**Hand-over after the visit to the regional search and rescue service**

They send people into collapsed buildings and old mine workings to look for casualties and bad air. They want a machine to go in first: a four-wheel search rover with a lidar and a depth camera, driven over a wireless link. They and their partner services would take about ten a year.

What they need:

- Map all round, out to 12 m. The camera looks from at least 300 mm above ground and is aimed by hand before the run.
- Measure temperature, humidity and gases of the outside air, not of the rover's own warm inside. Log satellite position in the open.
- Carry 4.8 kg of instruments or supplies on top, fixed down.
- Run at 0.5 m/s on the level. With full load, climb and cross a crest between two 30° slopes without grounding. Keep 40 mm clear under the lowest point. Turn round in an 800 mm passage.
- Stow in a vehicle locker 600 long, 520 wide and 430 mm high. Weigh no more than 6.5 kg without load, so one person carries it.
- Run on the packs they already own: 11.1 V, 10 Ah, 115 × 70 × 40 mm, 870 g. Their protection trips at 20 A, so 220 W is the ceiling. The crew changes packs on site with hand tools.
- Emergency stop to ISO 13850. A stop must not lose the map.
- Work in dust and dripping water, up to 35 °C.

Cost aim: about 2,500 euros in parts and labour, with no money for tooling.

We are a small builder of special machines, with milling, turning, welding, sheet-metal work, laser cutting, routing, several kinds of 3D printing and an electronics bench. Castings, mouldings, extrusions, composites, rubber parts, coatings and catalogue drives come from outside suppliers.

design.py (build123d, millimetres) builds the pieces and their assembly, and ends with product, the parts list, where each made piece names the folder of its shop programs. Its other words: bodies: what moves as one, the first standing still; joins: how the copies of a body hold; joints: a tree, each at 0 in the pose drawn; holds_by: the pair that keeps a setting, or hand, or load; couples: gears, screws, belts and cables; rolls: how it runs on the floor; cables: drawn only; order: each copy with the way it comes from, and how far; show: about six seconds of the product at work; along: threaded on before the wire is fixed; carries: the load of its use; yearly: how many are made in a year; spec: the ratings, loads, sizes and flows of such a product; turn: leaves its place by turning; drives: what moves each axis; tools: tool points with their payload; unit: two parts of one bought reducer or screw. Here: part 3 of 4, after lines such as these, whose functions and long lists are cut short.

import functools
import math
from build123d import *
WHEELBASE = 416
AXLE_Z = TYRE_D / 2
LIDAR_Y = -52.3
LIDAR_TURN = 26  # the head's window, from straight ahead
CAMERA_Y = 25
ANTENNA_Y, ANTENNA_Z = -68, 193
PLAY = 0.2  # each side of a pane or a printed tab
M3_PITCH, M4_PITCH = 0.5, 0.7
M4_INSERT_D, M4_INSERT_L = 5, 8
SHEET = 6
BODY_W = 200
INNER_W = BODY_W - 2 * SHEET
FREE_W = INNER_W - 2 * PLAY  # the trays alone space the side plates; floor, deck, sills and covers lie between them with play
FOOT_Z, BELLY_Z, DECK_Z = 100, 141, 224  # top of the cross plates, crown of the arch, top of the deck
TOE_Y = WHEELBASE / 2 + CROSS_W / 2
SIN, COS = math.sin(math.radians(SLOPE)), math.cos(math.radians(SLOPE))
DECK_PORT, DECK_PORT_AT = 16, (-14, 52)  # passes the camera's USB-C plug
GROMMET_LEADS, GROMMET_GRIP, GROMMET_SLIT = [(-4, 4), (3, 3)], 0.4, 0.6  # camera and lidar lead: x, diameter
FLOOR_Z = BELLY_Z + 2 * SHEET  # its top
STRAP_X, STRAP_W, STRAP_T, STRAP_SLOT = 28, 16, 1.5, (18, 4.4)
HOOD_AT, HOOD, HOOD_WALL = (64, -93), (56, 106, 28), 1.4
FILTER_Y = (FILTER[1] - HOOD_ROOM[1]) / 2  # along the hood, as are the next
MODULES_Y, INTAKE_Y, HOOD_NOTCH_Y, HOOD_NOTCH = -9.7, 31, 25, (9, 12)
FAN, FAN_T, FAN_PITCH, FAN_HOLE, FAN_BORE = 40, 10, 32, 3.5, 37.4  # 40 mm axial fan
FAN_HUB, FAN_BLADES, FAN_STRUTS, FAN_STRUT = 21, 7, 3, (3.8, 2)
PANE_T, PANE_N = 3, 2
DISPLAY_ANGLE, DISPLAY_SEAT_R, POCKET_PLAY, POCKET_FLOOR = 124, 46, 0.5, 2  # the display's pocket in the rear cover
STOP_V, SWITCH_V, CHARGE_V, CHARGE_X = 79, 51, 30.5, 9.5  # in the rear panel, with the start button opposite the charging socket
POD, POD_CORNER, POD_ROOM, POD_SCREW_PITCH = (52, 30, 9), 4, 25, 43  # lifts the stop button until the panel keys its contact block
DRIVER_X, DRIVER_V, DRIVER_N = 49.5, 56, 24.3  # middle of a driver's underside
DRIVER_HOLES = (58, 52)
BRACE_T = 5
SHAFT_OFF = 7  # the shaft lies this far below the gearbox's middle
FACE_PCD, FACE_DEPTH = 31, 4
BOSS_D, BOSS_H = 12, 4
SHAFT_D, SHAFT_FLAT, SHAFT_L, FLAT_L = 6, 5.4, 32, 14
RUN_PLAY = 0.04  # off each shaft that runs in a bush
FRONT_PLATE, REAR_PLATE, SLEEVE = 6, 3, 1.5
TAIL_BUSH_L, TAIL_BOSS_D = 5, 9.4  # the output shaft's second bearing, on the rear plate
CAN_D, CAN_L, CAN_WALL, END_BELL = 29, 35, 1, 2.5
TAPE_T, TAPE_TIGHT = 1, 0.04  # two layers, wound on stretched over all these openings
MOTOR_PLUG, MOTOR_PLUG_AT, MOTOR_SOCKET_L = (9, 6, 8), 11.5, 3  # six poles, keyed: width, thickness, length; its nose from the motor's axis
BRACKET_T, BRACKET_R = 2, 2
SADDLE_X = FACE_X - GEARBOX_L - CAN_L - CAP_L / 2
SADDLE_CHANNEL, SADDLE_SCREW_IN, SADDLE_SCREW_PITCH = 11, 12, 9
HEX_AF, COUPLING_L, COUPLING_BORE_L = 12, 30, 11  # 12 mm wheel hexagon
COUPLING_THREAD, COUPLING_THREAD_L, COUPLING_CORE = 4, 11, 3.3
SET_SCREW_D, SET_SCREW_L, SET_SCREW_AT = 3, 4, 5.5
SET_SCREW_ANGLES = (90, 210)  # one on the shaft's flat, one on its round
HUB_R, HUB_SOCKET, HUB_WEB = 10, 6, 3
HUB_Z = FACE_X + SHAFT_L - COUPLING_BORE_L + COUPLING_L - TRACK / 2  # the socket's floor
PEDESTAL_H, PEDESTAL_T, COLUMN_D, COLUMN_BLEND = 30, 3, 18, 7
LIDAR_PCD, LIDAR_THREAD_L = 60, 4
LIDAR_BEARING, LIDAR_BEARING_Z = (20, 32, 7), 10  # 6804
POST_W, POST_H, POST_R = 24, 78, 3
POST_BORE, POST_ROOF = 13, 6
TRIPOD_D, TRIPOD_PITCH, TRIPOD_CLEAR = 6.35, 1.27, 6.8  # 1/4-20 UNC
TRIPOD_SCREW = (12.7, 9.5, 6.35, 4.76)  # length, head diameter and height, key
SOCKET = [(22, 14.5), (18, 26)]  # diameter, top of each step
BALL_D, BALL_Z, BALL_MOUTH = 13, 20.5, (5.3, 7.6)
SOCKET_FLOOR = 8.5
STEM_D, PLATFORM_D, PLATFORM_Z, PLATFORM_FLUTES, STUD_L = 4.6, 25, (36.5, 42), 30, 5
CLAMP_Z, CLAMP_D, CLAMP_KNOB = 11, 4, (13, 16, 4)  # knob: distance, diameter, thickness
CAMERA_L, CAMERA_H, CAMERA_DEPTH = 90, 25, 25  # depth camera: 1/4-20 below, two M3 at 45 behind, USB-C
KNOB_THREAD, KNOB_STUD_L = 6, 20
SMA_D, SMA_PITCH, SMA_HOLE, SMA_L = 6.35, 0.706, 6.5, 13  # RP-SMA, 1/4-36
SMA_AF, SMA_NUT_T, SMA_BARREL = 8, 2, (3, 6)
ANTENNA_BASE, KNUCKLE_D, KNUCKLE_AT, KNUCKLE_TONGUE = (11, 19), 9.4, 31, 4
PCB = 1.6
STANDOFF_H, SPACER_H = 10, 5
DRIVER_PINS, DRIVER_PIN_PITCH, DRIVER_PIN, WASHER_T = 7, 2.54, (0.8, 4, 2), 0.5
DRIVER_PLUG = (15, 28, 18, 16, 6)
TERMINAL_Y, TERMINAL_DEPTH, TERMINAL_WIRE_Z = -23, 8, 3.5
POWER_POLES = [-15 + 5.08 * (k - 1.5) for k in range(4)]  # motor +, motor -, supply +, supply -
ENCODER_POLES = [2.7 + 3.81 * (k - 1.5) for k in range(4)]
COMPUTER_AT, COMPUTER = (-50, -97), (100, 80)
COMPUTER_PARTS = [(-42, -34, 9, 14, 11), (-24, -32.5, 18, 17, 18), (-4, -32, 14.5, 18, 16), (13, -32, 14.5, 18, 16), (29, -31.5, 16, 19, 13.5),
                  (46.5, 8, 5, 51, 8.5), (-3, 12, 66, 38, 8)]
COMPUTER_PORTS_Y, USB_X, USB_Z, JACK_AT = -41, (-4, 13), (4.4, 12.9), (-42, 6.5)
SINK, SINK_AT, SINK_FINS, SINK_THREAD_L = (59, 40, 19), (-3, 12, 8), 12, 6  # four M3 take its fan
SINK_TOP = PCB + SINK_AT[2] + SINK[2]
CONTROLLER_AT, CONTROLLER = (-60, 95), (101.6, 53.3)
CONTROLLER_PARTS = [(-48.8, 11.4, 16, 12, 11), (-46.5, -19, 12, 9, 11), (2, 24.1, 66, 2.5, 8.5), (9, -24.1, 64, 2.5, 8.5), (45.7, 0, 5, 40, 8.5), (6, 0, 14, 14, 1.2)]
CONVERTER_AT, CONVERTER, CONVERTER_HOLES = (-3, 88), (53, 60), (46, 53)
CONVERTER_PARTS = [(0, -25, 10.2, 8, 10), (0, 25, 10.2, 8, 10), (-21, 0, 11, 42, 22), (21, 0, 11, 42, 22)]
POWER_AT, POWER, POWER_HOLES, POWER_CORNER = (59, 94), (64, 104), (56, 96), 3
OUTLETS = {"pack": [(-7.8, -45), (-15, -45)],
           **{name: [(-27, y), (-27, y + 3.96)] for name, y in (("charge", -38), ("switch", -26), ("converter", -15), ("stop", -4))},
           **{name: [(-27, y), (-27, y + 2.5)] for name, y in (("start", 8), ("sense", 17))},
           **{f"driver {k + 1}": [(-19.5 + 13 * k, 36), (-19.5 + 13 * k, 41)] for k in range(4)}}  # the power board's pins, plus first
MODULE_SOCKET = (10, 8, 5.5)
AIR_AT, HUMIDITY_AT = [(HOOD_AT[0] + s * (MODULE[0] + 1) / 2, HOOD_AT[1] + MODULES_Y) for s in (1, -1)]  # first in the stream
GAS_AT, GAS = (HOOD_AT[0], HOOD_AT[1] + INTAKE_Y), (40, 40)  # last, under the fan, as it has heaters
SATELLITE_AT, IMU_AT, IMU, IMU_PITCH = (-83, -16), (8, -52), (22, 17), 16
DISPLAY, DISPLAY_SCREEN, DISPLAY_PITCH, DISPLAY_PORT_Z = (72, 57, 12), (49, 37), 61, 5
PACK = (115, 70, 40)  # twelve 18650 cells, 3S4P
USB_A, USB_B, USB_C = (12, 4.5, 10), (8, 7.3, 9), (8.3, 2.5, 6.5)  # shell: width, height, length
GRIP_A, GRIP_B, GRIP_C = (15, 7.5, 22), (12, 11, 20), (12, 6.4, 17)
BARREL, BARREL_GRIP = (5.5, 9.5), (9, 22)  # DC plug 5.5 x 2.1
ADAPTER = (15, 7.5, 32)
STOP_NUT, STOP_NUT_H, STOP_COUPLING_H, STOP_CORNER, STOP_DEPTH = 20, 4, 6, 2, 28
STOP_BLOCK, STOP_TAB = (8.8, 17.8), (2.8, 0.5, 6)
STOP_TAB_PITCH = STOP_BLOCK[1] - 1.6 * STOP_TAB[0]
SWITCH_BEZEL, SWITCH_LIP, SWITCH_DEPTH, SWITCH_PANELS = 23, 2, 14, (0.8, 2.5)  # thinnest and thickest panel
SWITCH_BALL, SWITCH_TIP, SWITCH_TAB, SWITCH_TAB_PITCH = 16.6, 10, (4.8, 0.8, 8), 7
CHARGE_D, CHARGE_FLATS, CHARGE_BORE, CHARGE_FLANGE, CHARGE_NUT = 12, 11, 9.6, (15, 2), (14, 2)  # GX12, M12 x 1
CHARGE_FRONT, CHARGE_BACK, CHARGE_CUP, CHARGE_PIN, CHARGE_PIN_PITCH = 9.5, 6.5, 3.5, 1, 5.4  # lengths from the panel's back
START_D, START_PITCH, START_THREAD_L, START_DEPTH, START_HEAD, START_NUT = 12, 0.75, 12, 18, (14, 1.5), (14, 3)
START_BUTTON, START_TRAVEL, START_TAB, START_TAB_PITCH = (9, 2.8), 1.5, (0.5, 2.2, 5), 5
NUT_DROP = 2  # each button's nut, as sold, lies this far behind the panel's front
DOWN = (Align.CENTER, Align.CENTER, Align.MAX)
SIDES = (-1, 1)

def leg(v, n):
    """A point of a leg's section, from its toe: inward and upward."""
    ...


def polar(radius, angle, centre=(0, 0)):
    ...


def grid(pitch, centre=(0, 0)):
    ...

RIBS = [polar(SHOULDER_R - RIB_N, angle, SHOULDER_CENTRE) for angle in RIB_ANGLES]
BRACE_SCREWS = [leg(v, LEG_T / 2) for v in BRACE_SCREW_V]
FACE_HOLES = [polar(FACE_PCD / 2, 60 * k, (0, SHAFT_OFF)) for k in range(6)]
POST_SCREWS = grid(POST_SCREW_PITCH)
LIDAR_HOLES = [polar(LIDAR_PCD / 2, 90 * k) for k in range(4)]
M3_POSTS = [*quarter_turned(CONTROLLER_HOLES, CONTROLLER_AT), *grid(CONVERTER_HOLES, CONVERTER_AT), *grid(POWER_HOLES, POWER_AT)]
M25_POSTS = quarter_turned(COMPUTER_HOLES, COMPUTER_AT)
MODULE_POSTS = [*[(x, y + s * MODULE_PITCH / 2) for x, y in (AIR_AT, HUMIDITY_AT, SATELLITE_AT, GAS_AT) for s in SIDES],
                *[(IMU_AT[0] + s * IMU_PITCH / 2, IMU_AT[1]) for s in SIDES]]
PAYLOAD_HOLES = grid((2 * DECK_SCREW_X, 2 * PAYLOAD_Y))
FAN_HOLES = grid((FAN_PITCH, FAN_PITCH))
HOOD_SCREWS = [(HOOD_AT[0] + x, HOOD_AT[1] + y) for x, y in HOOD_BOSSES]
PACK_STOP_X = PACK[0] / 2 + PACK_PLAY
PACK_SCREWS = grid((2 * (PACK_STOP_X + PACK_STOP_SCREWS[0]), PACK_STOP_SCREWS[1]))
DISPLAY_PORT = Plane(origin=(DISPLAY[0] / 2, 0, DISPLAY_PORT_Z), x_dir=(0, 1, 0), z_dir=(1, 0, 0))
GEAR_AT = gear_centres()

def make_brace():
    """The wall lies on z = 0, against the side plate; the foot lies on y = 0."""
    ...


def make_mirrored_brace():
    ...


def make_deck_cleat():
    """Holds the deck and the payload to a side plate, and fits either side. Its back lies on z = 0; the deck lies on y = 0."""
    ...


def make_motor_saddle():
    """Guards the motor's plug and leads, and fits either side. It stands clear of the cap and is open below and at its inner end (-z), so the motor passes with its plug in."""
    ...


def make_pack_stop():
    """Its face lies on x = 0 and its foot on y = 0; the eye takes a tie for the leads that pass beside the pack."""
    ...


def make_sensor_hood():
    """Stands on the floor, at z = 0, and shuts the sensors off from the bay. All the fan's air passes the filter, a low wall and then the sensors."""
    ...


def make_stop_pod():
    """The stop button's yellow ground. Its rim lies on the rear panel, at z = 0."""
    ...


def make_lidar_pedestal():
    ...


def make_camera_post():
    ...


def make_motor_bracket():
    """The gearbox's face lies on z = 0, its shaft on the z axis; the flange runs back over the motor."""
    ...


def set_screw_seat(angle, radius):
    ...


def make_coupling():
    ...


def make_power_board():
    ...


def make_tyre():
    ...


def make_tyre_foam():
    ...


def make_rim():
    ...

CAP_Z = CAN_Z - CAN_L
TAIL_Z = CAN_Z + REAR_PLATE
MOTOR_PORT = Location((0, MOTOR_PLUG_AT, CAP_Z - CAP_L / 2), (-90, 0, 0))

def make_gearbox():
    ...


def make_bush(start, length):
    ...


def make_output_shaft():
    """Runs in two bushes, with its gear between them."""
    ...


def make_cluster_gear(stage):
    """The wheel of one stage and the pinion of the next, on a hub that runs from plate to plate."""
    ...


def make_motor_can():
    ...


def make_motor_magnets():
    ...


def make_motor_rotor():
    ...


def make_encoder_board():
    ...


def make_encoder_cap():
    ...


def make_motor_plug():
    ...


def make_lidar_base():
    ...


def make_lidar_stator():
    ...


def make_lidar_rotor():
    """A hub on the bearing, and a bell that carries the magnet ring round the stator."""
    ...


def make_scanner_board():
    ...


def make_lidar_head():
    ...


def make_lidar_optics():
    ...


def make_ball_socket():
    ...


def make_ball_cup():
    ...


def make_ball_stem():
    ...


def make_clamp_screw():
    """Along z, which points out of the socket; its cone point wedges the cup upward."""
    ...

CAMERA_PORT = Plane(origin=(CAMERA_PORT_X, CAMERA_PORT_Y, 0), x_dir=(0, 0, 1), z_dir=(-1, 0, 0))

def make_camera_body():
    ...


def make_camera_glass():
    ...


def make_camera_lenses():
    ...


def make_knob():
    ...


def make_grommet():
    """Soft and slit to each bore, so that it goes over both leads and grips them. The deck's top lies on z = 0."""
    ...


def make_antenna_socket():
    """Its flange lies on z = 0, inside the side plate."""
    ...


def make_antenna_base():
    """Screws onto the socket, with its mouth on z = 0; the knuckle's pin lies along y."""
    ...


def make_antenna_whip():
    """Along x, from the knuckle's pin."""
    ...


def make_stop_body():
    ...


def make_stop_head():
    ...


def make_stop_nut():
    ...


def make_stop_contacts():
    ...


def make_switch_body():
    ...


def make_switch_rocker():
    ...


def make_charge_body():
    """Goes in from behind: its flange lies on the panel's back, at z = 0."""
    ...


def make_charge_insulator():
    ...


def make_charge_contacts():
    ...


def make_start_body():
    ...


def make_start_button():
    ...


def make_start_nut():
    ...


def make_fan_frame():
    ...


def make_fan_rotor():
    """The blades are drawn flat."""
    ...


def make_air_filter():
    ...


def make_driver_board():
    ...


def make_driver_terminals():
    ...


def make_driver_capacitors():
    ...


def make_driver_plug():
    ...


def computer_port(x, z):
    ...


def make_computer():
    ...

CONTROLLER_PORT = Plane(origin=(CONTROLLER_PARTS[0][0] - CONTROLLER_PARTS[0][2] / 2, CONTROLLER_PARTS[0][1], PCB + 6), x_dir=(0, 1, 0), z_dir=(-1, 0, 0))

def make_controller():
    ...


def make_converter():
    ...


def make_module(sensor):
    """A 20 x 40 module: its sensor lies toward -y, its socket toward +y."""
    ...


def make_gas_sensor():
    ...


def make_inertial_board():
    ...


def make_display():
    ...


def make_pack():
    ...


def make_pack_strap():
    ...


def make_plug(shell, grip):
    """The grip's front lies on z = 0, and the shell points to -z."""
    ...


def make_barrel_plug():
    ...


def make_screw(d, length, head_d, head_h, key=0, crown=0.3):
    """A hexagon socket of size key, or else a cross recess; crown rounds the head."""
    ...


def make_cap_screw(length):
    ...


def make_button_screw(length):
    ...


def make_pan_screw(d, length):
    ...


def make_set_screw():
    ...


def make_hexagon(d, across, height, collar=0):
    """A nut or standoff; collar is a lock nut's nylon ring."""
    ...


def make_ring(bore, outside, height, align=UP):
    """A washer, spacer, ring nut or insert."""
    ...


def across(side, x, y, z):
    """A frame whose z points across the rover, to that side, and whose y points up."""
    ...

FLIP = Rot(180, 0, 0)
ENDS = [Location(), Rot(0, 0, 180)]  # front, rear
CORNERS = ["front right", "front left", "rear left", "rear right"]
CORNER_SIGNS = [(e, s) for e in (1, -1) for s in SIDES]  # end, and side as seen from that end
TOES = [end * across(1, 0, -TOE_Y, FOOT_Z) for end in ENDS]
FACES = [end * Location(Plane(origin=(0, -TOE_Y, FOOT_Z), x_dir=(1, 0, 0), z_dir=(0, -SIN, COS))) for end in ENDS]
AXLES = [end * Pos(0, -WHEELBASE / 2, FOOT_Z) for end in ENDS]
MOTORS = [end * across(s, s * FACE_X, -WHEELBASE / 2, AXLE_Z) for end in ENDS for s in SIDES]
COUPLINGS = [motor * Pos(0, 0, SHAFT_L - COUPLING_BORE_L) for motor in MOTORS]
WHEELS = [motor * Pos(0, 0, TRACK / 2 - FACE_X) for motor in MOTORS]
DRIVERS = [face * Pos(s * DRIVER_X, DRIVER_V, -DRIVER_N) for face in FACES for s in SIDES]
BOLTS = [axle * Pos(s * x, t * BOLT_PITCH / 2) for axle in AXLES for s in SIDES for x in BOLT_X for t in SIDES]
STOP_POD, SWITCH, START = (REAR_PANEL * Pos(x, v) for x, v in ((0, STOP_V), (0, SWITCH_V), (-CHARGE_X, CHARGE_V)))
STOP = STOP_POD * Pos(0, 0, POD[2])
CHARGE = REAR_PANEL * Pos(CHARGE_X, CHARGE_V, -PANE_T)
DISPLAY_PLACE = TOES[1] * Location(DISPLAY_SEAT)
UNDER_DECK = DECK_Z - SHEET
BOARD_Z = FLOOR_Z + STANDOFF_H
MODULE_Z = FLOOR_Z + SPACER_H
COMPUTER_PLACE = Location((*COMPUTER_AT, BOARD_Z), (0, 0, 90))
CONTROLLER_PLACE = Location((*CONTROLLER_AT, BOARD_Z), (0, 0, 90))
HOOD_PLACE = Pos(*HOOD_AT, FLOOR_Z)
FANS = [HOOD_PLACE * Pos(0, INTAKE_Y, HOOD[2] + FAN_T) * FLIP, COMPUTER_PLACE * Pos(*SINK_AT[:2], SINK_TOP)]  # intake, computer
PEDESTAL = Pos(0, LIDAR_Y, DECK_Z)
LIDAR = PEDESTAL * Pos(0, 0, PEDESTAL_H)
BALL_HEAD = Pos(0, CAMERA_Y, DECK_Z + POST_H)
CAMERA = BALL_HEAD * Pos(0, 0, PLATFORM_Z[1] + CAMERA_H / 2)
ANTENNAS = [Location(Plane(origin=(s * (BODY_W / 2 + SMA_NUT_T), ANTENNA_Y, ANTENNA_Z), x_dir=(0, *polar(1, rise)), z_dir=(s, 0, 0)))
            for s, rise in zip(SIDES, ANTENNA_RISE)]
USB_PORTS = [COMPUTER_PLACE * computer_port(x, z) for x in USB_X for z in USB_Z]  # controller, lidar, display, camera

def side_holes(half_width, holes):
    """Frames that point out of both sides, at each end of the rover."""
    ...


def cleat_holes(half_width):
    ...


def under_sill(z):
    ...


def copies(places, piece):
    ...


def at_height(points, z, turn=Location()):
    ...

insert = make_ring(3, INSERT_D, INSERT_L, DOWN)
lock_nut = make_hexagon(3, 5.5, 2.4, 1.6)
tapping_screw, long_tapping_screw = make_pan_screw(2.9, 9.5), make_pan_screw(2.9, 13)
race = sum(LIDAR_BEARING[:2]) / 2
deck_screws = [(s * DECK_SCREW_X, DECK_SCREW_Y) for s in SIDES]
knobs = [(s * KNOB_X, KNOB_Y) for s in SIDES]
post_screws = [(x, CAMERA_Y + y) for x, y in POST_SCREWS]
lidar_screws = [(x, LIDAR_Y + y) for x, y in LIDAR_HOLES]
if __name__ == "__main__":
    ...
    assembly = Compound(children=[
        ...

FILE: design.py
        TOES[0] * Pos(0, 0, BODY_W / 2) * make_brace(),  # Front left brace-1
        TOES[1] * Pos(0, 0, -BODY_W / 2) * make_mirrored_brace(),  # Rear left brace-1
        TOES[1] * Pos(0, 0, BODY_W / 2) * make_brace(),  # Rear right brace-1
        *copies([across(-s, s * INNER_W / 2, 0, UNDER_DECK) for s in SIDES], make_deck_cleat()),  # Deck cleat
        *copies(side_holes(INNER_W / 2, BRACE_SCREWS), insert),  # Tray insert
        *copies(side_holes(BODY_W / 2 + BRACE_T, BRACE_SCREWS), make_cap_screw(16)),  # Brace screw
        *copies(side_holes(FREE_W / 2, RIBS), insert),  # Shoulder insert
        *copies(side_holes(BODY_W / 2, RIBS), make_button_screw(10)),  # Shoulder screw
        *copies(cleat_holes(INNER_W / 2) + at_height(deck_screws, UNDER_DECK), insert),  # Cleat insert
        *copies(at_height(PAYLOAD_HOLES, UNDER_DECK), make_ring(4, M4_INSERT_D, M4_INSERT_L, DOWN)),  # Payload insert
        *copies(cleat_holes(BODY_W / 2), make_button_screw(10)),  # Cleat screw
        *copies(at_height(deck_screws, DECK_Z), make_button_screw(10)),  # Deck screw
        *copies(under_sill(FOOT_Z), insert),  # Sill insert
        *copies(under_sill(FOOT_Z - SHEET), make_button_screw(10)),  # Sill screw

        *copies(MOTORS, make_motor_bracket()),  # Motor bracket
        *copies([bolt * Pos(0, 0, BRACE_T) for bolt in BOLTS], make_button_screw(18)),  # Bracket bolt
        *copies([bolt * Pos(0, 0, -SHEET - BRACKET_T) * FLIP for bolt in BOLTS], lock_nut),  # Bracket nut
        *copies([motor * Pos(x, y, BRACKET_T) for motor in MOTORS for x, y in FACE_HOLES], make_cap_screw(5)),  # Motor screw
        *copies([end * across(s, s * SADDLE_X, -WHEELBASE / 2, AXLE_Z + SHAFT_OFF) for end in ENDS for s in SIDES], make_motor_saddle()),  # Motor saddle
        *copies([axle * Pos(s * SADDLE_X + t * SADDLE_SCREW_PITCH / 2, SADDLE_SCREW_IN) for axle in AXLES for s in SIDES for t in SIDES], long_tapping_screw),  # Saddle screw
        *copies(MOTORS, make_gearbox()),  # Gearbox
        *copies(MOTORS, make_bush(-FRONT_PLATE, FRONT_PLATE + BOSS_H)),  # Output bush
        *copies(MOTORS, make_bush(TAIL_Z, TAIL_BUSH_L)),  # Tail bush
        *copies(MOTORS, make_output_shaft()),  # Output shaft
        *copies([motor * Pos(*GEAR_AT[1]) for motor in MOTORS], make_cluster_gear(0)),  # First gear
        *copies([motor * Pos(*GEAR_AT[2]) for motor in MOTORS], make_cluster_gear(1)),  # Second gear
        *copies([motor * Pos(*GEAR_AT[3]) for motor in MOTORS], make_cluster_gear(2)),  # Third gear
        *copies([motor * Pos(*GEAR_AT[0]) for motor in MOTORS], make_motor_can()),  # Motor can
        *copies([motor * Pos(*GEAR_AT[0]) for motor in MOTORS], make_motor_magnets()),  # Motor magnets
        *copies([motor * Pos(*GEAR_AT[0]) for motor in MOTORS], make_motor_rotor()),  # Motor rotor
        *copies([motor * Pos(*GEAR_AT[0]) for motor in MOTORS], make_encoder_board()),  # Encoder board
        *copies([motor * Pos(*GEAR_AT[0]) for motor in MOTORS], make_encoder_cap()),  # Encoder cap
        *copies([motor * Pos(*GEAR_AT[0], CAP_Z + PLAY) for motor in MOTORS], make_ring(CAN_D - TAPE_TIGHT, CAN_D + 2 * TAPE_T, CAN_L - 2 * PLAY)),  # Motor sleeve
        *copies([motor * Pos(*GEAR_AT[0]) * MOTOR_PORT for motor in MOTORS], make_motor_plug()),  # Motor plug
        *copies(COUPLINGS, make_coupling()),  # Coupling
        *copies([c * set_screw_seat(angle, seat + SET_SCREW_L) for c in COUPLINGS
                 for angle, seat in zip(SET_SCREW_ANGLES, (SHAFT_FLAT - SHAFT_D / 2, (SHAFT_D - RUN_PLAY) / 2))], make_set_screw()),  # Set screw
        *copies(WHEELS, make_rim()),  # Rim
        *copies(WHEELS, make_tyre_foam()),  # Tyre foam
        *copies(WHEELS, make_tyre()),  # Tyre
        *copies([wheel * Pos(0, 0, HUB_Z + HUB_WEB) for wheel in WHEELS], make_ring(4.3, 9, 0.8)),  # Wheel washer
        *copies([wheel * Pos(0, 0, HUB_Z + HUB_WEB + 0.8) for wheel in WHEELS], make_screw(4, 12, 7, 4, 3)),  # Wheel screw

        PEDESTAL * make_lidar_pedestal(),  # Lidar pedestal-1
        *copies(at_height(lidar_screws, UNDER_DECK, FLIP), make_button_screw(14)),  # Pedestal bolt
        *copies(at_height(lidar_screws, DECK_Z + PEDESTAL_T), lock_nut),  # Pedestal nut
        *copies(at_height(lidar_screws, DECK_Z + PEDESTAL_H - PEDESTAL_T, FLIP), make_cap_screw(6)),  # Lidar screw
        LIDAR * make_lidar_base(),  # Lidar base-1
        LIDAR * make_lidar_stator(),  # Lidar stator-1
        LIDAR * Pos(0, 0, LIDAR_BEARING_Z) * make_ring(LIDAR_BEARING[0], race - RUN_PLAY, LIDAR_BEARING[2]),  # Lidar bearing inner ring-1
        LIDAR * Pos(0, 0, LIDAR_BEARING_Z) * make_ring(race, *LIDAR_BEARING[1:]),  # Lidar bearing outer ring-1
        LIDAR * make_lidar_rotor(),  # Lidar rotor-1
        LIDAR * Rot(0, 0, LIDAR_TURN) * make_lidar_head(),  # Lidar head-1
        LIDAR * Rot(0, 0, LIDAR_TURN) * make_scanner_board(),  # Scanner board-1
        LIDAR * Rot(0, 0, LIDAR_TURN) * make_lidar_optics(),  # Lidar optics-1
        Pos(0, CAMERA_Y, DECK_Z) * make_camera_post(),  # Camera post-1
        *copies(at_height(post_screws, DECK_Z, FLIP), insert),  # Post insert
        *copies(at_height(post_screws, UNDER_DECK, FLIP), make_button_screw(10)),  # Post screw
        BALL_HEAD * Pos(0, 0, -POST_ROOF) * FLIP * make_screw(TRIPOD_D, *TRIPOD_SCREW),  # Tripod screw-1
        BALL_HEAD * make_ball_socket(),  # Ball socket-1
        BALL_HEAD * make_ball_cup(),  # Ball cup-1
        BALL_HEAD * make_ball_stem(),  # Ball stem-1
        BALL_HEAD * Location((0, 0, CLAMP_Z), (0, 90, 0)) * make_clamp_screw(),  # Clamp screw-1
        CAMERA * make_camera_body(),  # Camera body-1
        CAMERA * make_camera_glass(),  # Camera glass-1
        CAMERA * make_camera_lenses(),  # Camera lenses-1
        *copies(at_height(knobs, DECK_Z + 3), make_knob()),  # Knob
        *copies(at_height(knobs, DECK_Z), make_hexagon(KNOB_THREAD, 10, 3)),  # Knob nut
        *copies(at_height(knobs, UNDER_DECK, FLIP), make_ring(6.4, 12, 1.6)),  # Knob washer
        *copies(at_height(knobs, UNDER_DECK - 1.6, FLIP), make_hexagon(KNOB_THREAD, 10, 5.2, 1.8)),  # Knob lock nut
        Pos(*DECK_PORT_AT, DECK_Z) * make_grommet(),  # Grommet-1
        *copies([across(s, s * INNER_W / 2, ANTENNA_Y, ANTENNA_Z) for s in SIDES], make_antenna_socket()),  # Antenna socket

        *copies([across(s, s * BODY_W / 2, ANTENNA_Y, ANTENNA_Z) for s in SIDES], make_hexagon(SMA_D, SMA_AF + 1, SMA_NUT_T)),  # Antenna nut
        *copies(ANTENNAS, make_antenna_base()),  # Antenna base
        *copies([antenna * Pos(0, 0, KNUCKLE_AT) for antenna in ANTENNAS], make_antenna_whip()),  # Antenna whip

        *copies(DRIVERS, make_driver_board()),  # Driver board
        *copies(DRIVERS, make_driver_terminals()),  # Driver terminals
        *copies(DRIVERS, make_driver_capacitors()),  # Driver capacitors
        *copies(DRIVERS, make_driver_plug()),  # Driver plug
        *copies([driver * Pos(x, y, PCB) for driver in DRIVERS for x, y in grid(DRIVER_HOLES) if y > 0], make_ring(3.2, 7, WASHER_T)),  # Driver washer
        *copies([driver * Pos(x, y, PCB + WASHER_T * (y > 0)) for driver in DRIVERS for x, y in grid(DRIVER_HOLES)], tapping_screw),  # Driver screw
        COMPUTER_PLACE * make_computer(),  # Computer-1
        CONTROLLER_PLACE * make_controller(),  # Microcontroller board-1
        Pos(*CONVERTER_AT, BOARD_Z) * make_converter(),  # Converter-1
        Pos(*POWER_AT, BOARD_Z) * make_power_board(),  # Power board-1
        *copies(at_height(M3_POSTS, FLOOR_Z), make_hexagon(3, 5.5, STANDOFF_H)),  # Standoff
        *copies(at_height(M3_POSTS, FLOOR_Z - SHEET, FLIP), make_button_screw(10)),  # Standoff screw
        *copies(at_height(M3_POSTS, BOARD_Z + PCB), make_pan_screw(3, 6)),  # Board screw
        *copies(at_height(M25_POSTS, FLOOR_Z), make_hexagon(2.5, 5, STANDOFF_H)),  # Computer standoff
        *copies(at_height(M25_POSTS, FLOOR_Z - SHEET, FLIP), make_pan_screw(2.5, 10)),  # Computer standoff screw
        *copies(at_height(M25_POSTS, BOARD_Z + PCB), make_pan_screw(2.5, 6)),  # Computer screw
        Pos(*AIR_AT, MODULE_Z) * make_module((3, 3, 1)),  # Air sensor-1
        Pos(*HUMIDITY_AT, MODULE_Z) * make_module((12, 15, 5.5)),  # Humidity sensor-1
        Pos(*SATELLITE_AT, MODULE_Z) * make_module((15, 15, 5)),  # Satellite receiver-1
        Location((*GAS_AT, MODULE_Z), (0, 0, -90)) * make_gas_sensor(),  # Gas sensor-1
        Pos(*IMU_AT, MODULE_Z) * make_inertial_board(),  # Inertial board-1
        *copies(at_height(MODULE_POSTS, FLOOR_Z), make_ring(2.7, 5, SPACER_H)),  # Spacer
        *copies(at_height(MODULE_POSTS, MODULE_Z + PCB), make_pan_screw(2.5, 16)),  # Module screw
        *copies(at_height(MODULE_POSTS, FLOOR_Z - SHEET, FLIP), make_hexagon(2.5, 5, 2, 0.75)),  # Module nut
        HOOD_PLACE * make_sensor_hood(),  # Sensor hood-1
        HOOD_PLACE * Pos(0, FILTER_Y) * make_air_filter(),  # Air filter-1
        *copies(at_height(HOOD_SCREWS, FLOOR_Z - SHEET, FLIP), long_tapping_screw),  # Hood screw
        *copies(FANS, make_fan_frame()),  # Fan frame
        *copies(FANS, make_fan_rotor()),  # Fan rotor
        *copies([FANS[0] * Pos(x, y) * FLIP for x, y in FAN_HOLES], make_pan_screw(2.9, 16)),  # Intake fan screw
        *copies([FANS[1] * Pos(x, y, FAN_T) for x, y in FAN_HOLES], make_button_screw(14)),  # Computer fan screw
        DISPLAY_PLACE * make_display(),  # Display terminal-1
        *copies([DISPLAY_PLACE * Pos(s * DISPLAY_PITCH / 2, 0, -POCKET_FLOOR) * FLIP for s in SIDES], make_pan_screw(2, 6)),  # Display screw
        *copies([end * Location((PACK_STOP_X, 0, FLOOR_Z), (90, 0, 0)) for end in ENDS], make_pack_stop()),  # Pack stop
        *copies(at_height(PACK_SCREWS, FLOOR_Z - SHEET, FLIP), long_tapping_screw),  # Pack stop screw
        Pos(0, 0, FLOOR_Z) * make_pack(),  # Battery pack-1
        *copies([Pos(s * STRAP_X, 0, FLOOR_Z) for s in SIDES], make_pack_strap()),  # Battery strap
        *copies([USB_PORTS[0], *USB_PORTS[2:]], make_plug(USB_A, GRIP_A)),  # USB A plug
        USB_PORTS[1] * make_plug(USB_A, ADAPTER),  # Lidar adapter-1
        CONTROLLER_PLACE * Location(CONTROLLER_PORT) * make_plug(USB_B, GRIP_B),  # USB B plug-1
        *copies([CAMERA * Location(CAMERA_PORT), DISPLAY_PLACE * Location(DISPLAY_PORT)], make_plug(USB_C, GRIP_C)),  # USB C plug
        COMPUTER_PLACE * computer_port(*JACK_AT) * make_barrel_plug(),  # Barrel plug-1
        STOP_POD * make_stop_pod(),  # Stop pod-1
        *copies([STOP_POD * Pos(s * POD_SCREW_PITCH / 2, 0, -PANE_T) * FLIP for s in SIDES], tapping_screw),  # Pod screw
        STOP * make_stop_body(),  # Stop button body-1
        STOP * make_stop_head(),  # Stop button head-1
        STOP * Pos(0, 0, NUT_DROP - PANE_T) * make_stop_nut(),  # Stop button nut-1
        STOP * Rot(0, 0, 90) * make_stop_contacts(),  # Stop button contacts-1
        SWITCH * make_switch_body(),  # Main switch body-1
        SWITCH * make_switch_rocker(),  # Main switch rocker-1
        CHARGE * make_charge_body(),  # Charging socket body-1
        CHARGE * make_charge_insulator(),  # Charging socket insulator-1
        CHARGE * make_charge_contacts(),  # Charging socket contacts-1
        CHARGE * Pos(0, 0, PANE_T) * make_hexagon(CHARGE_D, *CHARGE_NUT),  # Charging socket nut-1
        START * make_start_body(),  # Start button body-1
        START * make_start_button(),  # Start button head-1
        START * Pos(0, 0, NUT_DROP - PANE_T) * make_start_nut(),  # Start button nut-1
    ])


# ======== Harness ========

BEND = 3.2  # bend radius, in cable diameters
FAN_WIRE, START_WIRE, WIRE, DRIVE_WIRE, PACK_WIRE = 1.1, 1.4, 1.7, 2.2, 3.2  # 0.14, 0.33, 0.75, 1.5 and 2.5 mm2
USB_WIRE, THIN_USB, SIGNAL, SERIAL, COAX = 4, 3, 2, 2.5, 1.2
POLE_COLOURS = ["red plastic", "black plastic"]
PAD_Z = BOARD_Z + PCB
TERMINAL_N = DRIVER_N - PCB - TERMINAL_WIRE_Z
TERMINAL_V = DRIVER_V + TERMINAL_Y - TERMINAL_DEPTH / 2 + 1.5
BEHIND_N, LOOP_V = 33.6, 21.5  # supply wires run behind each driver and loop round its lower edge
SLACK_V, SLACK_N = 44, (28, 14)  # each motor's leads loop this far up beside the driver, so that the motor drops until a finger reaches its plug
SUPPLY_OUTLETS, SUPPLY_LANES, SUPPLY_RUNS = (3, 2, 4, 1), (207, 202, 199, 195), (77, 74)  # each driver's pair: its socket, its height, and where the front ones pass the pack
SERIAL_LANES, SERIAL_RUN = (183, 186.5), -86
FRONT_RISER_Y = -149.5  # between the front tray and what stands on the floor
PANEL_N = 33  # the rear panel's leads run up between the props, behind its fittings
SOCKET_Z = MODULE_Z + PCB + MODULE_SOCKET[2]
HEADER_Z = PAD_Z + 8.5
CONVERTER_Z, CONVERTER_ENDS = PAD_Z + 4.5, [CONVERTER_AT[1] + y + math.copysign(width / 2, y) for _, y, _, width, _ in CONVERTER_PARTS[:2]]  # output, input


def spot(place, z=0):
    return tuple((place * Pos(0, 0, z)).position)


def way(place):
    return tuple((place * Pos(0, 0, 1)).position - place.position)


def on_leg(end, x, v, n):
    y, z = leg(v, n)
    return end * x, end * (y - TOE_Y), FOOT_Z + z


def leg_top(end, x, z, n):
    """Where a lead that runs up the slope, n under the outer face, reaches height z."""
    return on_leg(end, x, (z - FOOT_Z + n * COS) / SIN, n)


def riser(x, y, low, high):
    return [(x, y, low), (x, y, high)]


def outlet(name, pole, z):
    x, y = OUTLETS[name][pole]
    return riser(POWER_AT[0] + x, POWER_AT[1] + y, PAD_Z, z)


def lead(d, finish, corners, on_camera=0, radii=()):
    """A lead of straight runs with rounded corners; radii widen the first few, and the first runs may turn with the camera."""
    points = [Vector(c) for c in corners]
    runs = [(b - a).normalized() for a, b in zip(points, points[1:])]
    through = [(points[0], runs[0])]
    for corner, before, after, radius in zip(points[1:], runs, runs[1:], [*radii, *[BEND * d] * len(runs)]):
        back = radius * math.tan(math.radians(before.get_angle(after)) / 2)
        through += [(corner - before * back, before), (corner + after * back, after)]
    through.append((points[-1], runs[-1]))
    return {"d": d, "finish": finish, "through": [["camera" if k < 2 * on_camera - 1 else "frame", list(p), list(w)] for k, (p, w) in enumerate(through)]}


def driver_leads(k):
    """Supply, motor, encoder and serial leads of one corner."""
    end, side = CORNER_SIGNS[k]
    middle, duct = side * DRIVER_X, side * SADDLE_X
    leads = []
    for pole, colour in enumerate(POLE_COLOURS):
        x, z = middle + POWER_POLES[2 + pole], SUPPLY_LANES[k] + 2.3 * pole
        socket = f"driver {SUPPLY_OUTLETS[k]}"
        if end > 0:
            foot = leg_top(end, x, FOOT_Z + (FRONT_RISER_Y + TOE_Y) * SIN / COS - BEHIND_N / COS, BEHIND_N)
            along = [*outlet(socket, pole, z - 14), (SUPPLY_RUNS[k], 90, z), (SUPPLY_RUNS[k], -124 + 14 * k, z), *([(x, -132, z)] if side < 0 else []), (x, FRONT_RISER_Y, z - 5), foot]
        else:
            along = [*outlet(socket, pole, z), leg_top(end, x, z, BEHIND_N)]
        leads.append(lead(DRIVE_WIRE, colour, [*along, on_leg(end, x, LOOP_V, BEHIND_N), on_leg(end, x, LOOP_V, TERMINAL_N), on_leg(end, x, TERMINAL_V, TERMINAL_N)]))
    for lane, (d, colour, dx, dy, pole) in enumerate(((WIRE, "yellow plastic", -1.5, 2, POWER_POLES[0]), (WIRE, "orange plastic", 1.5, 2, POWER_POLES[1]),
                                                      (SIGNAL, "white plastic", 0, -2, sum(ENCODER_POLES) / 4))):
        x, run, v = middle + pole, 84 + 2.3 * lane, 20.4 + 2.3 * side * (lane - 1)
        plug = riser(end * (duct + side * dx), end * (dy - WHEELBASE / 2), AXLE_Z + SHAFT_OFF + MOTOR_PLUG_AT + MOTOR_PLUG[2], FOOT_Z + 3)
        slack = [on_leg(end, side * run, *at) for at in ((26, SLACK_N[0]), (SLACK_V, SLACK_N[0]), (SLACK_V, SLACK_N[1]), (v, SLACK_N[1]))]
        leads.append(lead(d, colour, [*plug, *slack, on_leg(end, x, v, TERMINAL_N), on_leg(end, x, TERMINAL_V, TERMINAL_N)]))
    x, n, z = middle + DRIVER_PLUG[0], DRIVER_N - PCB - DRIVER_PLUG[4] / 2, SERIAL_LANES[k % 2]
    along = [(SERIAL_RUN, 60, z), (SERIAL_RUN, -138 + 4 * k, z), (x - 14, -138 + 4 * k, z)] if end > 0 else []
    leads.append(lead(SERIAL, "black plastic", [*riser(CONTROLLER_AT[0] - CONTROLLER_PARTS[2][1], 108 + 5 * k, HEADER_Z, z), *along, leg_top(end, x, z, n),
                                                on_leg(end, x, DRIVER_V + DRIVER_PLUG[1] + DRIVER_PLUG[3] / 2, n)]))
    return leads


def panel_leads():
    """Two wires from each fitting of the rear panel to its socket on the power board."""
    leads = []
    for pole, s in enumerate(SIDES):
        for name, finish, x, v, n, run, z in (
                ("switch", POLE_COLOURS[0], s * 1.2, SWITCH_V + s * SWITCH_TAB_PITCH / 2, PANE_N + SWITCH_DEPTH + SWITCH_TAB[2], s * 1.2, 191),
                ("charge", POLE_COLOURS[pole], CHARGE_X + s * CHARGE_PIN_PITCH / 2, CHARGE_V, PANE_N + PANE_T + CHARGE_BACK + CHARGE_CUP, 11 + s * 1.2, 193),
                ("start", "green plastic", s * START_TAB_PITCH / 2 - CHARGE_X, CHARGE_V, PANE_N + START_DEPTH + START_TAB[2], s * 1.2 - 11, 188),
                ("stop", "yellow plastic", s * STOP_TAB_PITCH / 2, STOP_V + STOP_BLOCK[0] / 2, PANE_N - POD[2] + STOP_DEPTH + STOP_TAB[2], s * STOP_TAB_PITCH / 2, 190)):
            z += s
            d = START_WIRE if name == "start" else WIRE  # the start button's plug is the small one
            leads.append(lead(d, finish, [on_leg(-1, x, v, n), on_leg(-1, run, v, PANEL_N), leg_top(-1, run, z, PANEL_N), *outlet(name, pole, z)[::-1]]))
    return leads


def supply_leads():
    """Pack, converter, the three 5 V branches and the computer's fan; all pass beside the pack, which lifts out freely."""
    leads = []
    for pole, (colour, s) in enumerate(zip(POLE_COLOURS, SIDES)):
        y, z = 24 - 5 * pole, FLOOR_Z + PACK[2] / 2
        leads.append(lead(PACK_WIRE, colour, [(PACK[0] / 2, y, z), *riser(69, y, z, 208 + 4 * pole), (66 - 4 * pole, 40, 208 + 4 * pole), *outlet("pack", pole, 208 + 4 * pole)[::-1]]))
        x, lane = CONVERTER_AT[0] - 2.5 * s, 197 + 2 * pole
        leads.append(lead(WIRE, colour, [*outlet("converter", pole, lane), *riser(x, CONVERTER_ENDS[1] + 7, lane, CONVERTER_Z), (x, CONVERTER_ENDS[1], CONVERTER_Z)]))
    jack = spot(COMPUTER_PLACE * computer_port(*JACK_AT), BARREL_GRIP[1])
    adapter = spot(USB_PORTS[1] * Pos(0, ADAPTER[1] / 2, ADAPTER[2] - 12))
    branches = [(3.5, "black plastic", 0, 46, 198, [(63, -36, 198), (38, -46, 198), (38, -112, 198), *riser(jack[0] + 13, jack[1], 198, jack[2]), jack]),
                (SERIAL, "black plastic", -3.4, 42, 202, [(63, -38, 202), (40, -50, 202), (adapter[0], adapter[1], 196), adapter])]
    for pole, (colour, s) in enumerate(zip(POLE_COLOURS, SIDES)):
        intake, cooler = (spot(fan * Pos(s * FAN_WIRE, -FAN / 2, FAN_STRUT[1] / 2)) for fan in FANS)
        z = 193 + 1.5 * pole
        branches.append((FAN_WIRE, colour, 2.8 + 1.2 * pole, 50, z, [(63, -20, z), (intake[0], intake[1] + 8, intake[2]), intake]))
        leads.append(lead(FAN_WIRE, colour, [cooler, *riser(cooler[0] + 8, cooler[1], cooler[2], PAD_Z)]))
    for d, colour, dx, y, z, tail in branches:
        x = CONVERTER_AT[0] + dx
        leads.append(lead(d, colour, [(x, CONVERTER_ENDS[0], CONVERTER_Z), *riser(x, y, CONVERTER_Z, z), (63, 44, z), *tail]))
    return leads


def data_leads():
    controller, display, camera = (spot(USB_PORTS[k], GRIP_A[2]) for k in (0, 2, 3))
    adapter = spot(USB_PORTS[1], ADAPTER[2])
    b_plug = spot(CONTROLLER_PLACE * Location(CONTROLLER_PORT), GRIP_B[2])
    c_plug = spot(DISPLAY_PLACE * Location(DISPLAY_PORT), GRIP_C[2])
    eye = spot(CAMERA * Location(CAMERA_PORT), GRIP_C[2])
    (camera_x, lidar_x), port_y = [DECK_PORT_AT[0] + x for x, _ in GROMMET_LEADS], DECK_PORT_AT[1]
    header_y = COMPUTER_AT[1] + COMPUTER_PARTS[5][0]
    card_y = COMPUTER_AT[1] + COMPUTER_PARTS[6][0] + COMPUTER_PARTS[6][2] / 2
    lidar_z = DECK_Z + PEDESTAL_H + 5
    sensor_z, notch_y = SOCKET_Z - 1.6, HOOD_AT[1] + HOOD_NOTCH_Y
    sensors = [[(GAS_AT[0] - 18, notch_y + 3, sensor_z)], *[[(x, y + 12.5, sensor_z), (x, notch_y - 2.5 * k, sensor_z)] for k, (x, y) in enumerate((AIR_AT, HUMIDITY_AT))]]
    return [
        # Camera and lidar leads loop back under the deck and round the pack: their slack lets the deck be laid beside the rover, plugged in.
        lead(USB_WIRE, "black rubber", [eye, (-84, eye[1], eye[2]), (-111, 42, 341), (-111, 50, 323), *riser(camera_x, port_y, 291, 203.5), (camera_x, 98, 203.5), (-62, 98, 203.5),
                                        (-62, -43, 203.5), (26.5, -43, 203.5), *riser(26.5, camera[1], 203.5, camera[2]), camera], on_camera=4, radii=(62, 19, 13)),
        lead(THIN_USB, "black rubber", [(-12, LIDAR_Y + 36, lidar_z), (-20, 8, lidar_z), (-20, 42, lidar_z - 6), *riser(lidar_x, port_y, DECK_Z + 10, 203.5), (lidar_x, 103, 203.5),
                                        (-66.5, 103, 203.5), (-66.5, -47.5, 203.5), (20, -47.5, 208), (33, -70, 208), *riser(33, adapter[1], 208, adapter[2]), adapter]),
        lead(USB_WIRE, "blue plastic", [controller, (31, *controller[1:]), *riser(31, -43, controller[2], 197), (b_plug[0], -43, 197), *riser(b_plug[0], 3, 197, b_plug[2]), b_plug]),
        lead(THIN_USB, "black plastic", [display, (24, *display[1:]), *riser(24, -48, display[2], 190), (-62, -48, 190), (-62, 90, 190), (-68, 120, c_plug[2]), (-68, *c_plug[1:]), c_plug]),
        lead(SIGNAL, "white plastic", [*riser(IMU_AT[0], IMU_AT[1] + 4.5, SOCKET_Z, 181), *riser(-36, header_y, 181, HEADER_Z)]),
        lead(SIGNAL, "white plastic", [*riser(SATELLITE_AT[0], SATELLITE_AT[1] + 8.5, SOCKET_Z, 180), *riser(-78, header_y, 180, HEADER_Z)]),
        *[lead(SIGNAL, "white plastic", [*start, *riser(2, start[-1][1], sensor_z, 182), *riser(-44 - 7 * k, header_y, 182, HEADER_Z)]) for k, start in enumerate(sensors)],
        lead(SIGNAL, "white plastic", [*outlet("sense", 1, 184), (20, 112, 184), *riser(CONTROLLER_AT[0] - CONTROLLER_PARTS[3][1], 112, 184, HEADER_Z)]),
        *[lead(COAX, "black plastic", [(x, card_y, PAD_Z + 4), *riser(x, card_y + 8, PAD_Z + 4, ANTENNA_Z), *over, (s * 83, ANTENNA_Y, ANTENNA_Z),
                                       (s * (INNER_W / 2 - SMA_BARREL[1]), ANTENNA_Y, ANTENNA_Z)])
          for s, x, over in ((-1, -62, []), (1, -54, [(40, ANTENNA_Y, ANTENNA_Z + 1.5)]))],
    ]


# ======== Product ========

def named(piece, *numbers):
    return [f"{piece}-{n}" for n in numbers]


def share(piece, each, k=0):
    """The copies of a piece that belong to the k-th end, side or corner."""
    return named(piece, *range(k * each + 1, (k + 1) * each + 1))


def thread(male, d, pitch, start, end):
    return {"male": male, "d": d, "pitch": pitch, "from": list(start), "to": list(end)}


def made(folder, material, finish, **more):
    return {"folder": folder, "material": material, "finish": finish, **more}


def bought(name, material, finish, grams, *threads):
    return {"bought": name, "material": material, "finish": finish, "grams": grams, **({"threads": list(threads)} if threads else {})}


def standard(name, finish, *pieces):
    return {piece: {"bought": name, "finish": finish} for piece in pieces}


GEARMOTOR = "DC gear motor 12 V, 100 rpm, 1.23 N m, with 37 mm spur gearbox 180:1 and optical encoder"
WHEEL = "all-terrain wheel 125 x 60 with foam insert, 12 mm hexagon"
SCANNER = "360 degree laser scanner 76 x 41, 12 m, 5 V 2.5 W, with brushless motor"
HEAD = "mini ball head with clamp screw, 1/4-20"
DEPTH_CAMERA = "stereo depth camera 90 x 25 x 25, USB-C, 5 V 3.5 W"
ANTENNA = "hinged whip antenna 2.4 GHz 6 dBi, RP-SMA, with friction knuckle"
PIGTAIL = "RP-SMA bulkhead socket with nut and pigtail"
SERVO_DRIVER = "DC servo driver board 10-30 V 5 A, serial, with encoder input"
SINGLE_BOARD = "single-board computer 100 x 80 with GPU, heat sink and wireless card, 12 W; its 5 V 4 A inlet also feeds its USB ports and headers"
AXIAL_FAN = "axial fan 40 x 40 x 10, 5 V, 11 m3/h"
STOP_BUTTON = "emergency stop button 16 mm, 30 mm head, twist release, 1 NC"
ROCKER_SWITCH = "round rocker switch with key rib, hole 20, on-off, 10 A 250 V"
CHARGE_SOCKET = "GX12 aviation connector, panel socket with two flats, 2 pins, 5 A"
START_SWITCH = "panel push button 12 mm, momentary, flush, 2 A"
BRACES = [f"{corner.capitalize()} brace-1" for corner in CORNERS]
TRAYS = ["Front tray-1", "Rear tray-1"]
SHOULDERS = ["Front shoulder cover-1", "Rear shoulder cover-1"]
GEARS = ["Motor rotor", "First gear", "Second gear", "Third gear", "Output shaft"]
GEARMOTOR_PARTS = ["Gearbox", "Output bush", "Tail bush", "Motor can", "Motor magnets", "Encoder board", "Encoder cap", *GEARS]
LIDAR_FIXED = ["Lidar base-1", "Lidar stator-1", "Lidar bearing inner ring-1"]
LIDAR_TURNING = ["Lidar head-1", "Lidar rotor-1", "Lidar bearing outer ring-1", "Scanner board-1", "Lidar optics-1"]
DRIVER_PARTS = ["Driver board", "Driver terminals", "Driver capacitors", "Driver plug"]
FAN_BODIES = ["intake fan", "computer fan"]
ABOVE, BELOW = (0, 0, 1), (0, 0, -1)
OUTWARD = [way(motor) for motor in MOTORS]
UPHILL = [(0, e * COS, SIN) for e in (1, -1)]
RATED_NM, PEAK_NM, WHEEL_RPM, LIDAR_RPM = 1.23, 2.3, 100, 600  # the peak is what the drivers' 4.3 A limit allows, from a pack over half full
PAYLOAD_KG = 4.8  # the four drives suit about 10 kg in all


def gear_body(k, stage):
    return f"{CORNERS[k]} {('rotor', 'first gear', 'second gear', 'third gear', 'wheel')[stage]}"


def put(names, direction, travel=30):
    return {"put": [names] if isinstance(names, str) else names, "from": list(direction), "travel": travel}


def back(direction, length=1):
    return [-length * c for c in direction]


def floor_steps():
    return [
        {"put": ["Floor-1"]},
        put(share("Standoff", len(M3_POSTS)) + share("Computer standoff", 4) + share("Spacer", len(MODULE_POSTS)) + share("Pack stop", 2), ABOVE),
        put(share("Standoff screw", len(M3_POSTS)) + share("Computer standoff screw", 4) + share("Pack stop screw", 4), BELOW),
        put(["Air sensor-1", "Humidity sensor-1", "Satellite receiver-1", "Gas sensor-1", "Inertial board-1"], ABOVE),
        put(share("Module screw", len(MODULE_POSTS)), ABOVE), put(share("Module nut", len(MODULE_POSTS)), BELOW),
        put(["Computer-1", "Microcontroller board-1", "Converter-1", "Power board-1"], ABOVE),
        put(share("Board screw", len(M3_POSTS)) + share("Computer screw", 4), ABOVE),
        put(share("USB A plug", 3) + ["Lidar adapter-1", "Barrel plug-1"], (1, 0, 0), 15), put("USB B plug-1", (0, -1, 0), USB_B[2] + 1),
        put("Air filter-1", ABOVE), put("Sensor hood-1", ABOVE, 40), put(share("Hood screw", 2), BELOW),
        *[put([f"Fan frame-{k}", f"Fan rotor-{k}"], ABOVE) for k in (1, 2)], put(share("Intake fan screw", 4) + share("Computer fan screw", 4), ABOVE),
        put("Battery pack-1", ABOVE, 50), {"put": share("Battery strap", 2), "in_place": "threaded"},
    ]


def tray_steps(end):
    out = way(FACES[end])
    return [{"put": [TRAYS[end]]}, *[put(share("Tray insert", 2, k), OUTWARD[k], 10) for k in (2 * end, 2 * end + 1)],
            *[put([f"{part}-{k + 1}" for part in DRIVER_PARTS], out) for k in (2 * end, 2 * end + 1)],
            put(share("Driver washer", 4, end), out), put(share("Driver screw", 8, end), out)]


def side_steps(k):
    out = (SIDES[k], 0, 0)
    return [{"put": [f"Deck cleat-{k + 1}"]}, put(share("Cleat insert", 2, k), out, 10), put([f"Cleat insert-{k + 5}", *share("Payload insert", 2, k)], ABOVE, 12),
            put(f"Side plate-{k + 1}", out), put(share("Cleat screw", 2, k), out), put(f"Antenna socket-{k + 1}", back(out)), put(f"Antenna nut-{k + 1}", out)]


def axle_steps(end):
    return [{"put": [f"Sill-{end + 1}"]}, put(share("Sill insert", 2, end), BELOW, 10), put(f"Cross plate-{end + 1}", BELOW), put(share("Sill screw", 2, end), BELOW),
            put(share("Motor saddle", 2, end), BELOW), put(share("Saddle screw", 4, end), ABOVE)]


def motor_steps(k):
    return [{"put": [f"{part}-{k + 1}" for part in GEARMOTOR_PARTS]}, {"put": [f"Motor sleeve-{k + 1}"], "in_place": "threaded"},
            put(f"Motor plug-{k + 1}", ABOVE, 15)]


def corner_steps(k):
    """The brace is screwed to the body as it stands, and only then bolted down. The motor goes in, and comes out, from outside."""
    return [put(BRACES[k], OUTWARD[k], 60), put(share("Brace screw", 2, k), OUTWARD[k]), put(share("Bracket bolt", 4, k), ABOVE),
            put(f"Motor bracket-{k + 1}", BELOW), put(share("Bracket nut", 4, k), BELOW, 50),
            {"put": [f"@motor {k + 1}"], "path": [back(OUTWARD[k], SHAFT_L + 4), [0, 0, -60]]}, put(share("Motor screw", 6, k), OUTWARD[k])]


def shoulder_steps(end):
    steps = [{"put": [SHOULDERS[end]]}, *[put(share("Shoulder insert", 2, k), OUTWARD[k], 10) for k in (2 * end, 2 * end + 1)]]
    out = way(DISPLAY_PLACE)
    return steps + ([put("Display terminal-1", out), put(share("Display screw", 2), back(out)), put("USB C plug-2", (-1, 0, 0), 15)] if end else [])


def panel_steps():
    out = way(FACES[1])
    return [{"put": ["Stop pod-1"]}, put(["Stop button body-1", "Stop button head-1"], out, 40), put("Stop button nut-1", back(out)),
            put("Rear panel-1", back(out)), put(share("Pod screw", 2), back(out)),
            put(["Start button body-1", "Start button head-1"], out), put("Start button nut-1", back(out)),
            put([f"Charging socket {part}-1" for part in ("body", "insulator", "contacts")], back(out)), put("Charging socket nut-1", out),
            put(["Main switch body-1", "Main switch rocker-1"], out), put("Stop button contacts-1", back(out))]


def mast_steps():
    return [{"put": ["Camera post-1"]}, put(share("Post insert", len(POST_SCREWS)), BELOW, 10), put(["Ball socket-1", "Ball cup-1", "Ball stem-1", "Clamp screw-1"], ABOVE),
            put("Tripod screw-1", BELOW, POST_H + 10), put(["Camera body-1", "Camera glass-1", "Camera lenses-1"], ABOVE), put("USB C plug-1", (-1, 0, 0), 15)]


def scanner_steps():
    """The driver reaches each lidar screw through the hole in the pedestal's foot."""
    return [{"put": ["Lidar pedestal-1"]}, put(LIDAR_FIXED + LIDAR_TURNING, ABOVE),
            *[{"put": [f"Lidar screw-{k + 1}"], "path": [[0, 0, -8], [*polar(25, 90 * k), 0]]} for k in range(4)]]


def deck_steps():
    return [{"put": ["Deck-1"]}, put("@scanner", ABOVE), put(share("Pedestal bolt", 4), BELOW),
            *[{"put": [f"Pedestal nut-{k + 1}"], "path": [[0, 0, 7], [*polar(25, 90 * k), 0]]} for k in range(4)],
            put("@mast", ABOVE, 80), put(share("Post screw", len(POST_SCREWS)), BELOW), put("Grommet-1", ABOVE, 15),
            put(share("Knob nut", 2), ABOVE), put(share("Knob", 2), ABOVE), put(share("Knob washer", 2), BELOW), put(share("Knob lock nut", 2), BELOW)]


def wheel_steps(k):
    return [put(f"Coupling-{k + 1}", OUTWARD[k]),
            *[put(screw, way(COUPLINGS[k] * set_screw_seat(angle, 0)), 10) for screw, angle in zip(share("Set screw", 2, k), SET_SCREW_ANGLES)],
            put([f"{part}-{k + 1}" for part in ("Rim", "Tyre foam", "Tyre")], OUTWARD[k], 60), put(f"Wheel washer-{k + 1}", OUTWARD[k], 40), put(f"Wheel screw-{k + 1}", OUTWARD[k], 45)]


product = {
    "name": "A four-wheel search rover with lidar and depth camera",
    "yearly": 10,
    "pieces": {
        "Side plate": made("side_plate", "acrylic", "clear"),
        "Deck": made("deck", "acrylic", "clear"),
        "Floor": made("floor", "acrylic", "clear"),
        "Cross plate": made("cross_plate", "acrylic", "clear"),
        "Window": made("window", "acrylic", "clear"),
        "Rear panel": made("rear_panel", "acrylic", "clear"),
        "Front shoulder cover": made("shoulder_cover", "PETG", "#45464f plastic"),
        "Rear shoulder cover": made("rear_cover", "PETG", "white plastic"),
        "Sill": made("sill", "PETG", "#45464f plastic"),
        "Front tray": made("driver_tray", "PETG", "#34353b plastic"),
        "Rear tray": made("rear_tray", "PETG", "#34353b plastic"),
        "Front left brace": made("brace", "PETG", "#2b2c31 plastic"),
        "Rear right brace": made("brace", "PETG", "white plastic"),
        "Front right brace": made("mirrored_brace", "PETG", "#2b2c31 plastic"),
        "Rear left brace": made("mirrored_brace", "PETG", "white plastic"),
        "Deck cleat": made("deck_cleat", "PETG", "white plastic"),
        "Motor saddle": made("motor_saddle", "PETG", "black plastic"),
        "Pack stop": made("pack_stop", "PETG", "white plastic"),
        "Sensor hood": made("sensor_hood", "PETG", "#34353b plastic"),
        "Stop pod": made("stop_pod", "PETG", "yellow plastic"),
        "Lidar pedestal": made("lidar_pedestal", "PETG", "white plastic"),
        "Camera post": made("camera_post", "PETG", "#2b2c31 plastic"),
        "Motor bracket": made("motor_bracket", "structural steel S355", "black paint"),
        "Coupling": made("coupling", "brass C360", "brass", threads=[
            thread(False, COUPLING_THREAD, M4_PITCH, (0, 0, COUPLING_L), (0, 0, COUPLING_L - COUPLING_THREAD_L)),
            *[thread(False, SET_SCREW_D, M3_PITCH, spot(set_screw_seat(angle, HEX_AF / 2)), spot(set_screw_seat(angle, SHAFT_D / 2))) for angle in SET_SCREW_ANGLES]]),
        "Power board": made("power_board", "FR4", "green"),

        "Gearbox": bought(GEARMOTOR, "zinc", "#93979d paint", 51.3, *[thread(False, 3, M3_PITCH, (x, y, 0), (x, y, -FACE_DEPTH)) for x, y in FACE_HOLES]),
        "Output bush": bought(GEARMOTOR, "sintered bronze", "bronze", 1.5),
        "Tail bush": bought(GEARMOTOR, "sintered bronze", "bronze", 0.7),
        "Output shaft": bought(GEARMOTOR, "steel", "steel", 19),
        "First gear": bought(GEARMOTOR, "steel", "steel", 4.5),
        "Second gear": bought(GEARMOTOR, "steel", "steel", 4.5),
        "Third gear": bought(GEARMOTOR, "steel", "steel", 4.5),
        "Motor can": bought(GEARMOTOR, "steel", "zinc steel", 32),
        "Motor magnets": bought(GEARMOTOR, "ferrite", "dark grey paint", 17),
        "Motor rotor": bought(GEARMOTOR, "electrical steel and copper", "copper", 39),
        "Encoder board": bought(GEARMOTOR, "FR4", "green plastic", 3),
        "Encoder cap": bought(GEARMOTOR, "ABS", "black plastic", 3),
        "Motor plug": bought("keyed six-pole plug, 5 A, crimped on the motor and encoder leads", "PA6", "white plastic", 0.6),
        "Motor sleeve": bought("self-fusing silicone tape 25 x 0.5, wound half-lapped round the motor can", "silicone rubber", "black rubber", 3.8),
        "Rim": bought(WHEEL, "ABS", "#c9cacc plastic", 26),
        "Tyre foam": bought(WHEEL, "foam", "grey foam", 10),
        "Tyre": bought(WHEEL, "rubber", "black rubber", 122),

        "Lidar base": bought(SCANNER, "ABS", "#26262b plastic", 52, *[thread(False, 3, M3_PITCH, (x, y, 0), (x, y, LIDAR_THREAD_L)) for x, y in LIDAR_HOLES]),
        "Lidar stator": bought(SCANNER, "electrical steel and copper", "copper", 34),
        "Lidar bearing inner ring": bought(SCANNER, "steel", "steel", 8),
        "Lidar bearing outer ring": bought(SCANNER, "steel", "steel", 10),
        "Lidar rotor": bought(SCANNER, "steel and ferrite", "steel", 30),
        "Lidar head": bought(SCANNER, "ABS", "#26262b plastic", 38),
        "Scanner board": bought(SCANNER, "FR4", "green plastic", 17),
        "Lidar optics": bought(SCANNER, "glass", "#08080a plastic", 1),
        "Ball socket": bought(HEAD, "aluminium", "aluminium", 15, thread(False, TRIPOD_D, TRIPOD_PITCH, (0, 0, 0), (0, 0, SOCKET_FLOOR - 1)),
                              thread(False, CLAMP_D, M4_PITCH, (SOCKET[0][0] / 2, 0, CLAMP_Z), (BALL_D / 2, 0, CLAMP_Z))),
        "Ball cup": bought(HEAD, "acetal", "white plastic", 1),
        "Ball stem": bought(HEAD, "aluminium", "aluminium", 11, thread(True, TRIPOD_D, TRIPOD_PITCH, (0, 0, PLATFORM_Z[1]), (0, 0, PLATFORM_Z[1] + STUD_L))),
        "Clamp screw": bought(HEAD, "steel", "black plastic", 2, thread(True, CLAMP_D, M4_PITCH, (0, 0, BALL_D / 2 - 1), (0, 0, CLAMP_KNOB[0]))),
        "Camera body": bought(DEPTH_CAMERA, "aluminium", "#dcdde0 paint", 69, thread(False, TRIPOD_D, TRIPOD_PITCH, (0, 0, -CAMERA_H / 2), (0, 0, STUD_L + 1.5 - CAMERA_H / 2))),
        "Camera glass": bought(DEPTH_CAMERA, "glass", "#101014 plastic", 3),
        "Camera lenses": bought(DEPTH_CAMERA, "glass", "#6a6d72 plastic", 1),
        "Knob": bought("lobed knob 20, M6 x 20 stud", "PA6 on a steel stud", "black plastic", 7, thread(True, KNOB_THREAD, 1, (0, 0, 0), (0, 0, -KNOB_STUD_L))),
        "Grommet": bought("slit rubber grommet for a 16 mm hole in a 6 mm panel, two bores, for leads of 4 and 3 mm", "rubber", "black rubber", 2),
        "Antenna socket": bought(PIGTAIL, "brass", "nickel", 4, thread(True, SMA_D, SMA_PITCH, (0, 0, 0), (0, 0, SMA_L))),
        "Antenna nut": bought(PIGTAIL, "brass", "nickel", 0.6, thread(False, SMA_D, SMA_PITCH, (0, 0, 0), (0, 0, SMA_NUT_T))),
        "Antenna base": bought(ANTENNA, "PBT", "black plastic", 6, thread(False, SMA_D, SMA_PITCH, (0, 0, 0), (0, 0, SMA_L - SHEET - SMA_NUT_T))),
        "Antenna whip": bought(ANTENNA, "PBT", "black plastic", 13),

        "Driver board": bought(SERVO_DRIVER, "FR4", "#22242a plastic", 14),
        "Driver terminals": bought(SERVO_DRIVER, "PA6", "#5fae86 plastic", 6),
        "Driver capacitors": bought(SERVO_DRIVER, "aluminium", "aluminium", 1.5),
        "Driver plug": bought(SERVO_DRIVER, "PA6", "#cfc4a8 plastic", 1.5),
        "Computer": bought(SINGLE_BOARD, "FR4", "#22242a plastic", 110,
                           *[thread(False, 3, M3_PITCH, (x, y, SINK_TOP), (x, y, SINK_TOP - SINK_THREAD_L)) for x, y in grid((FAN_PITCH, FAN_PITCH), SINK_AT)]),
        "Fan frame": bought(AXIAL_FAN, "PBT, glass-filled", "black plastic", 9.9),
        "Fan rotor": bought(AXIAL_FAN, "PBT, glass-filled, on a steel ring magnet", "dark grey plastic", 6.8),
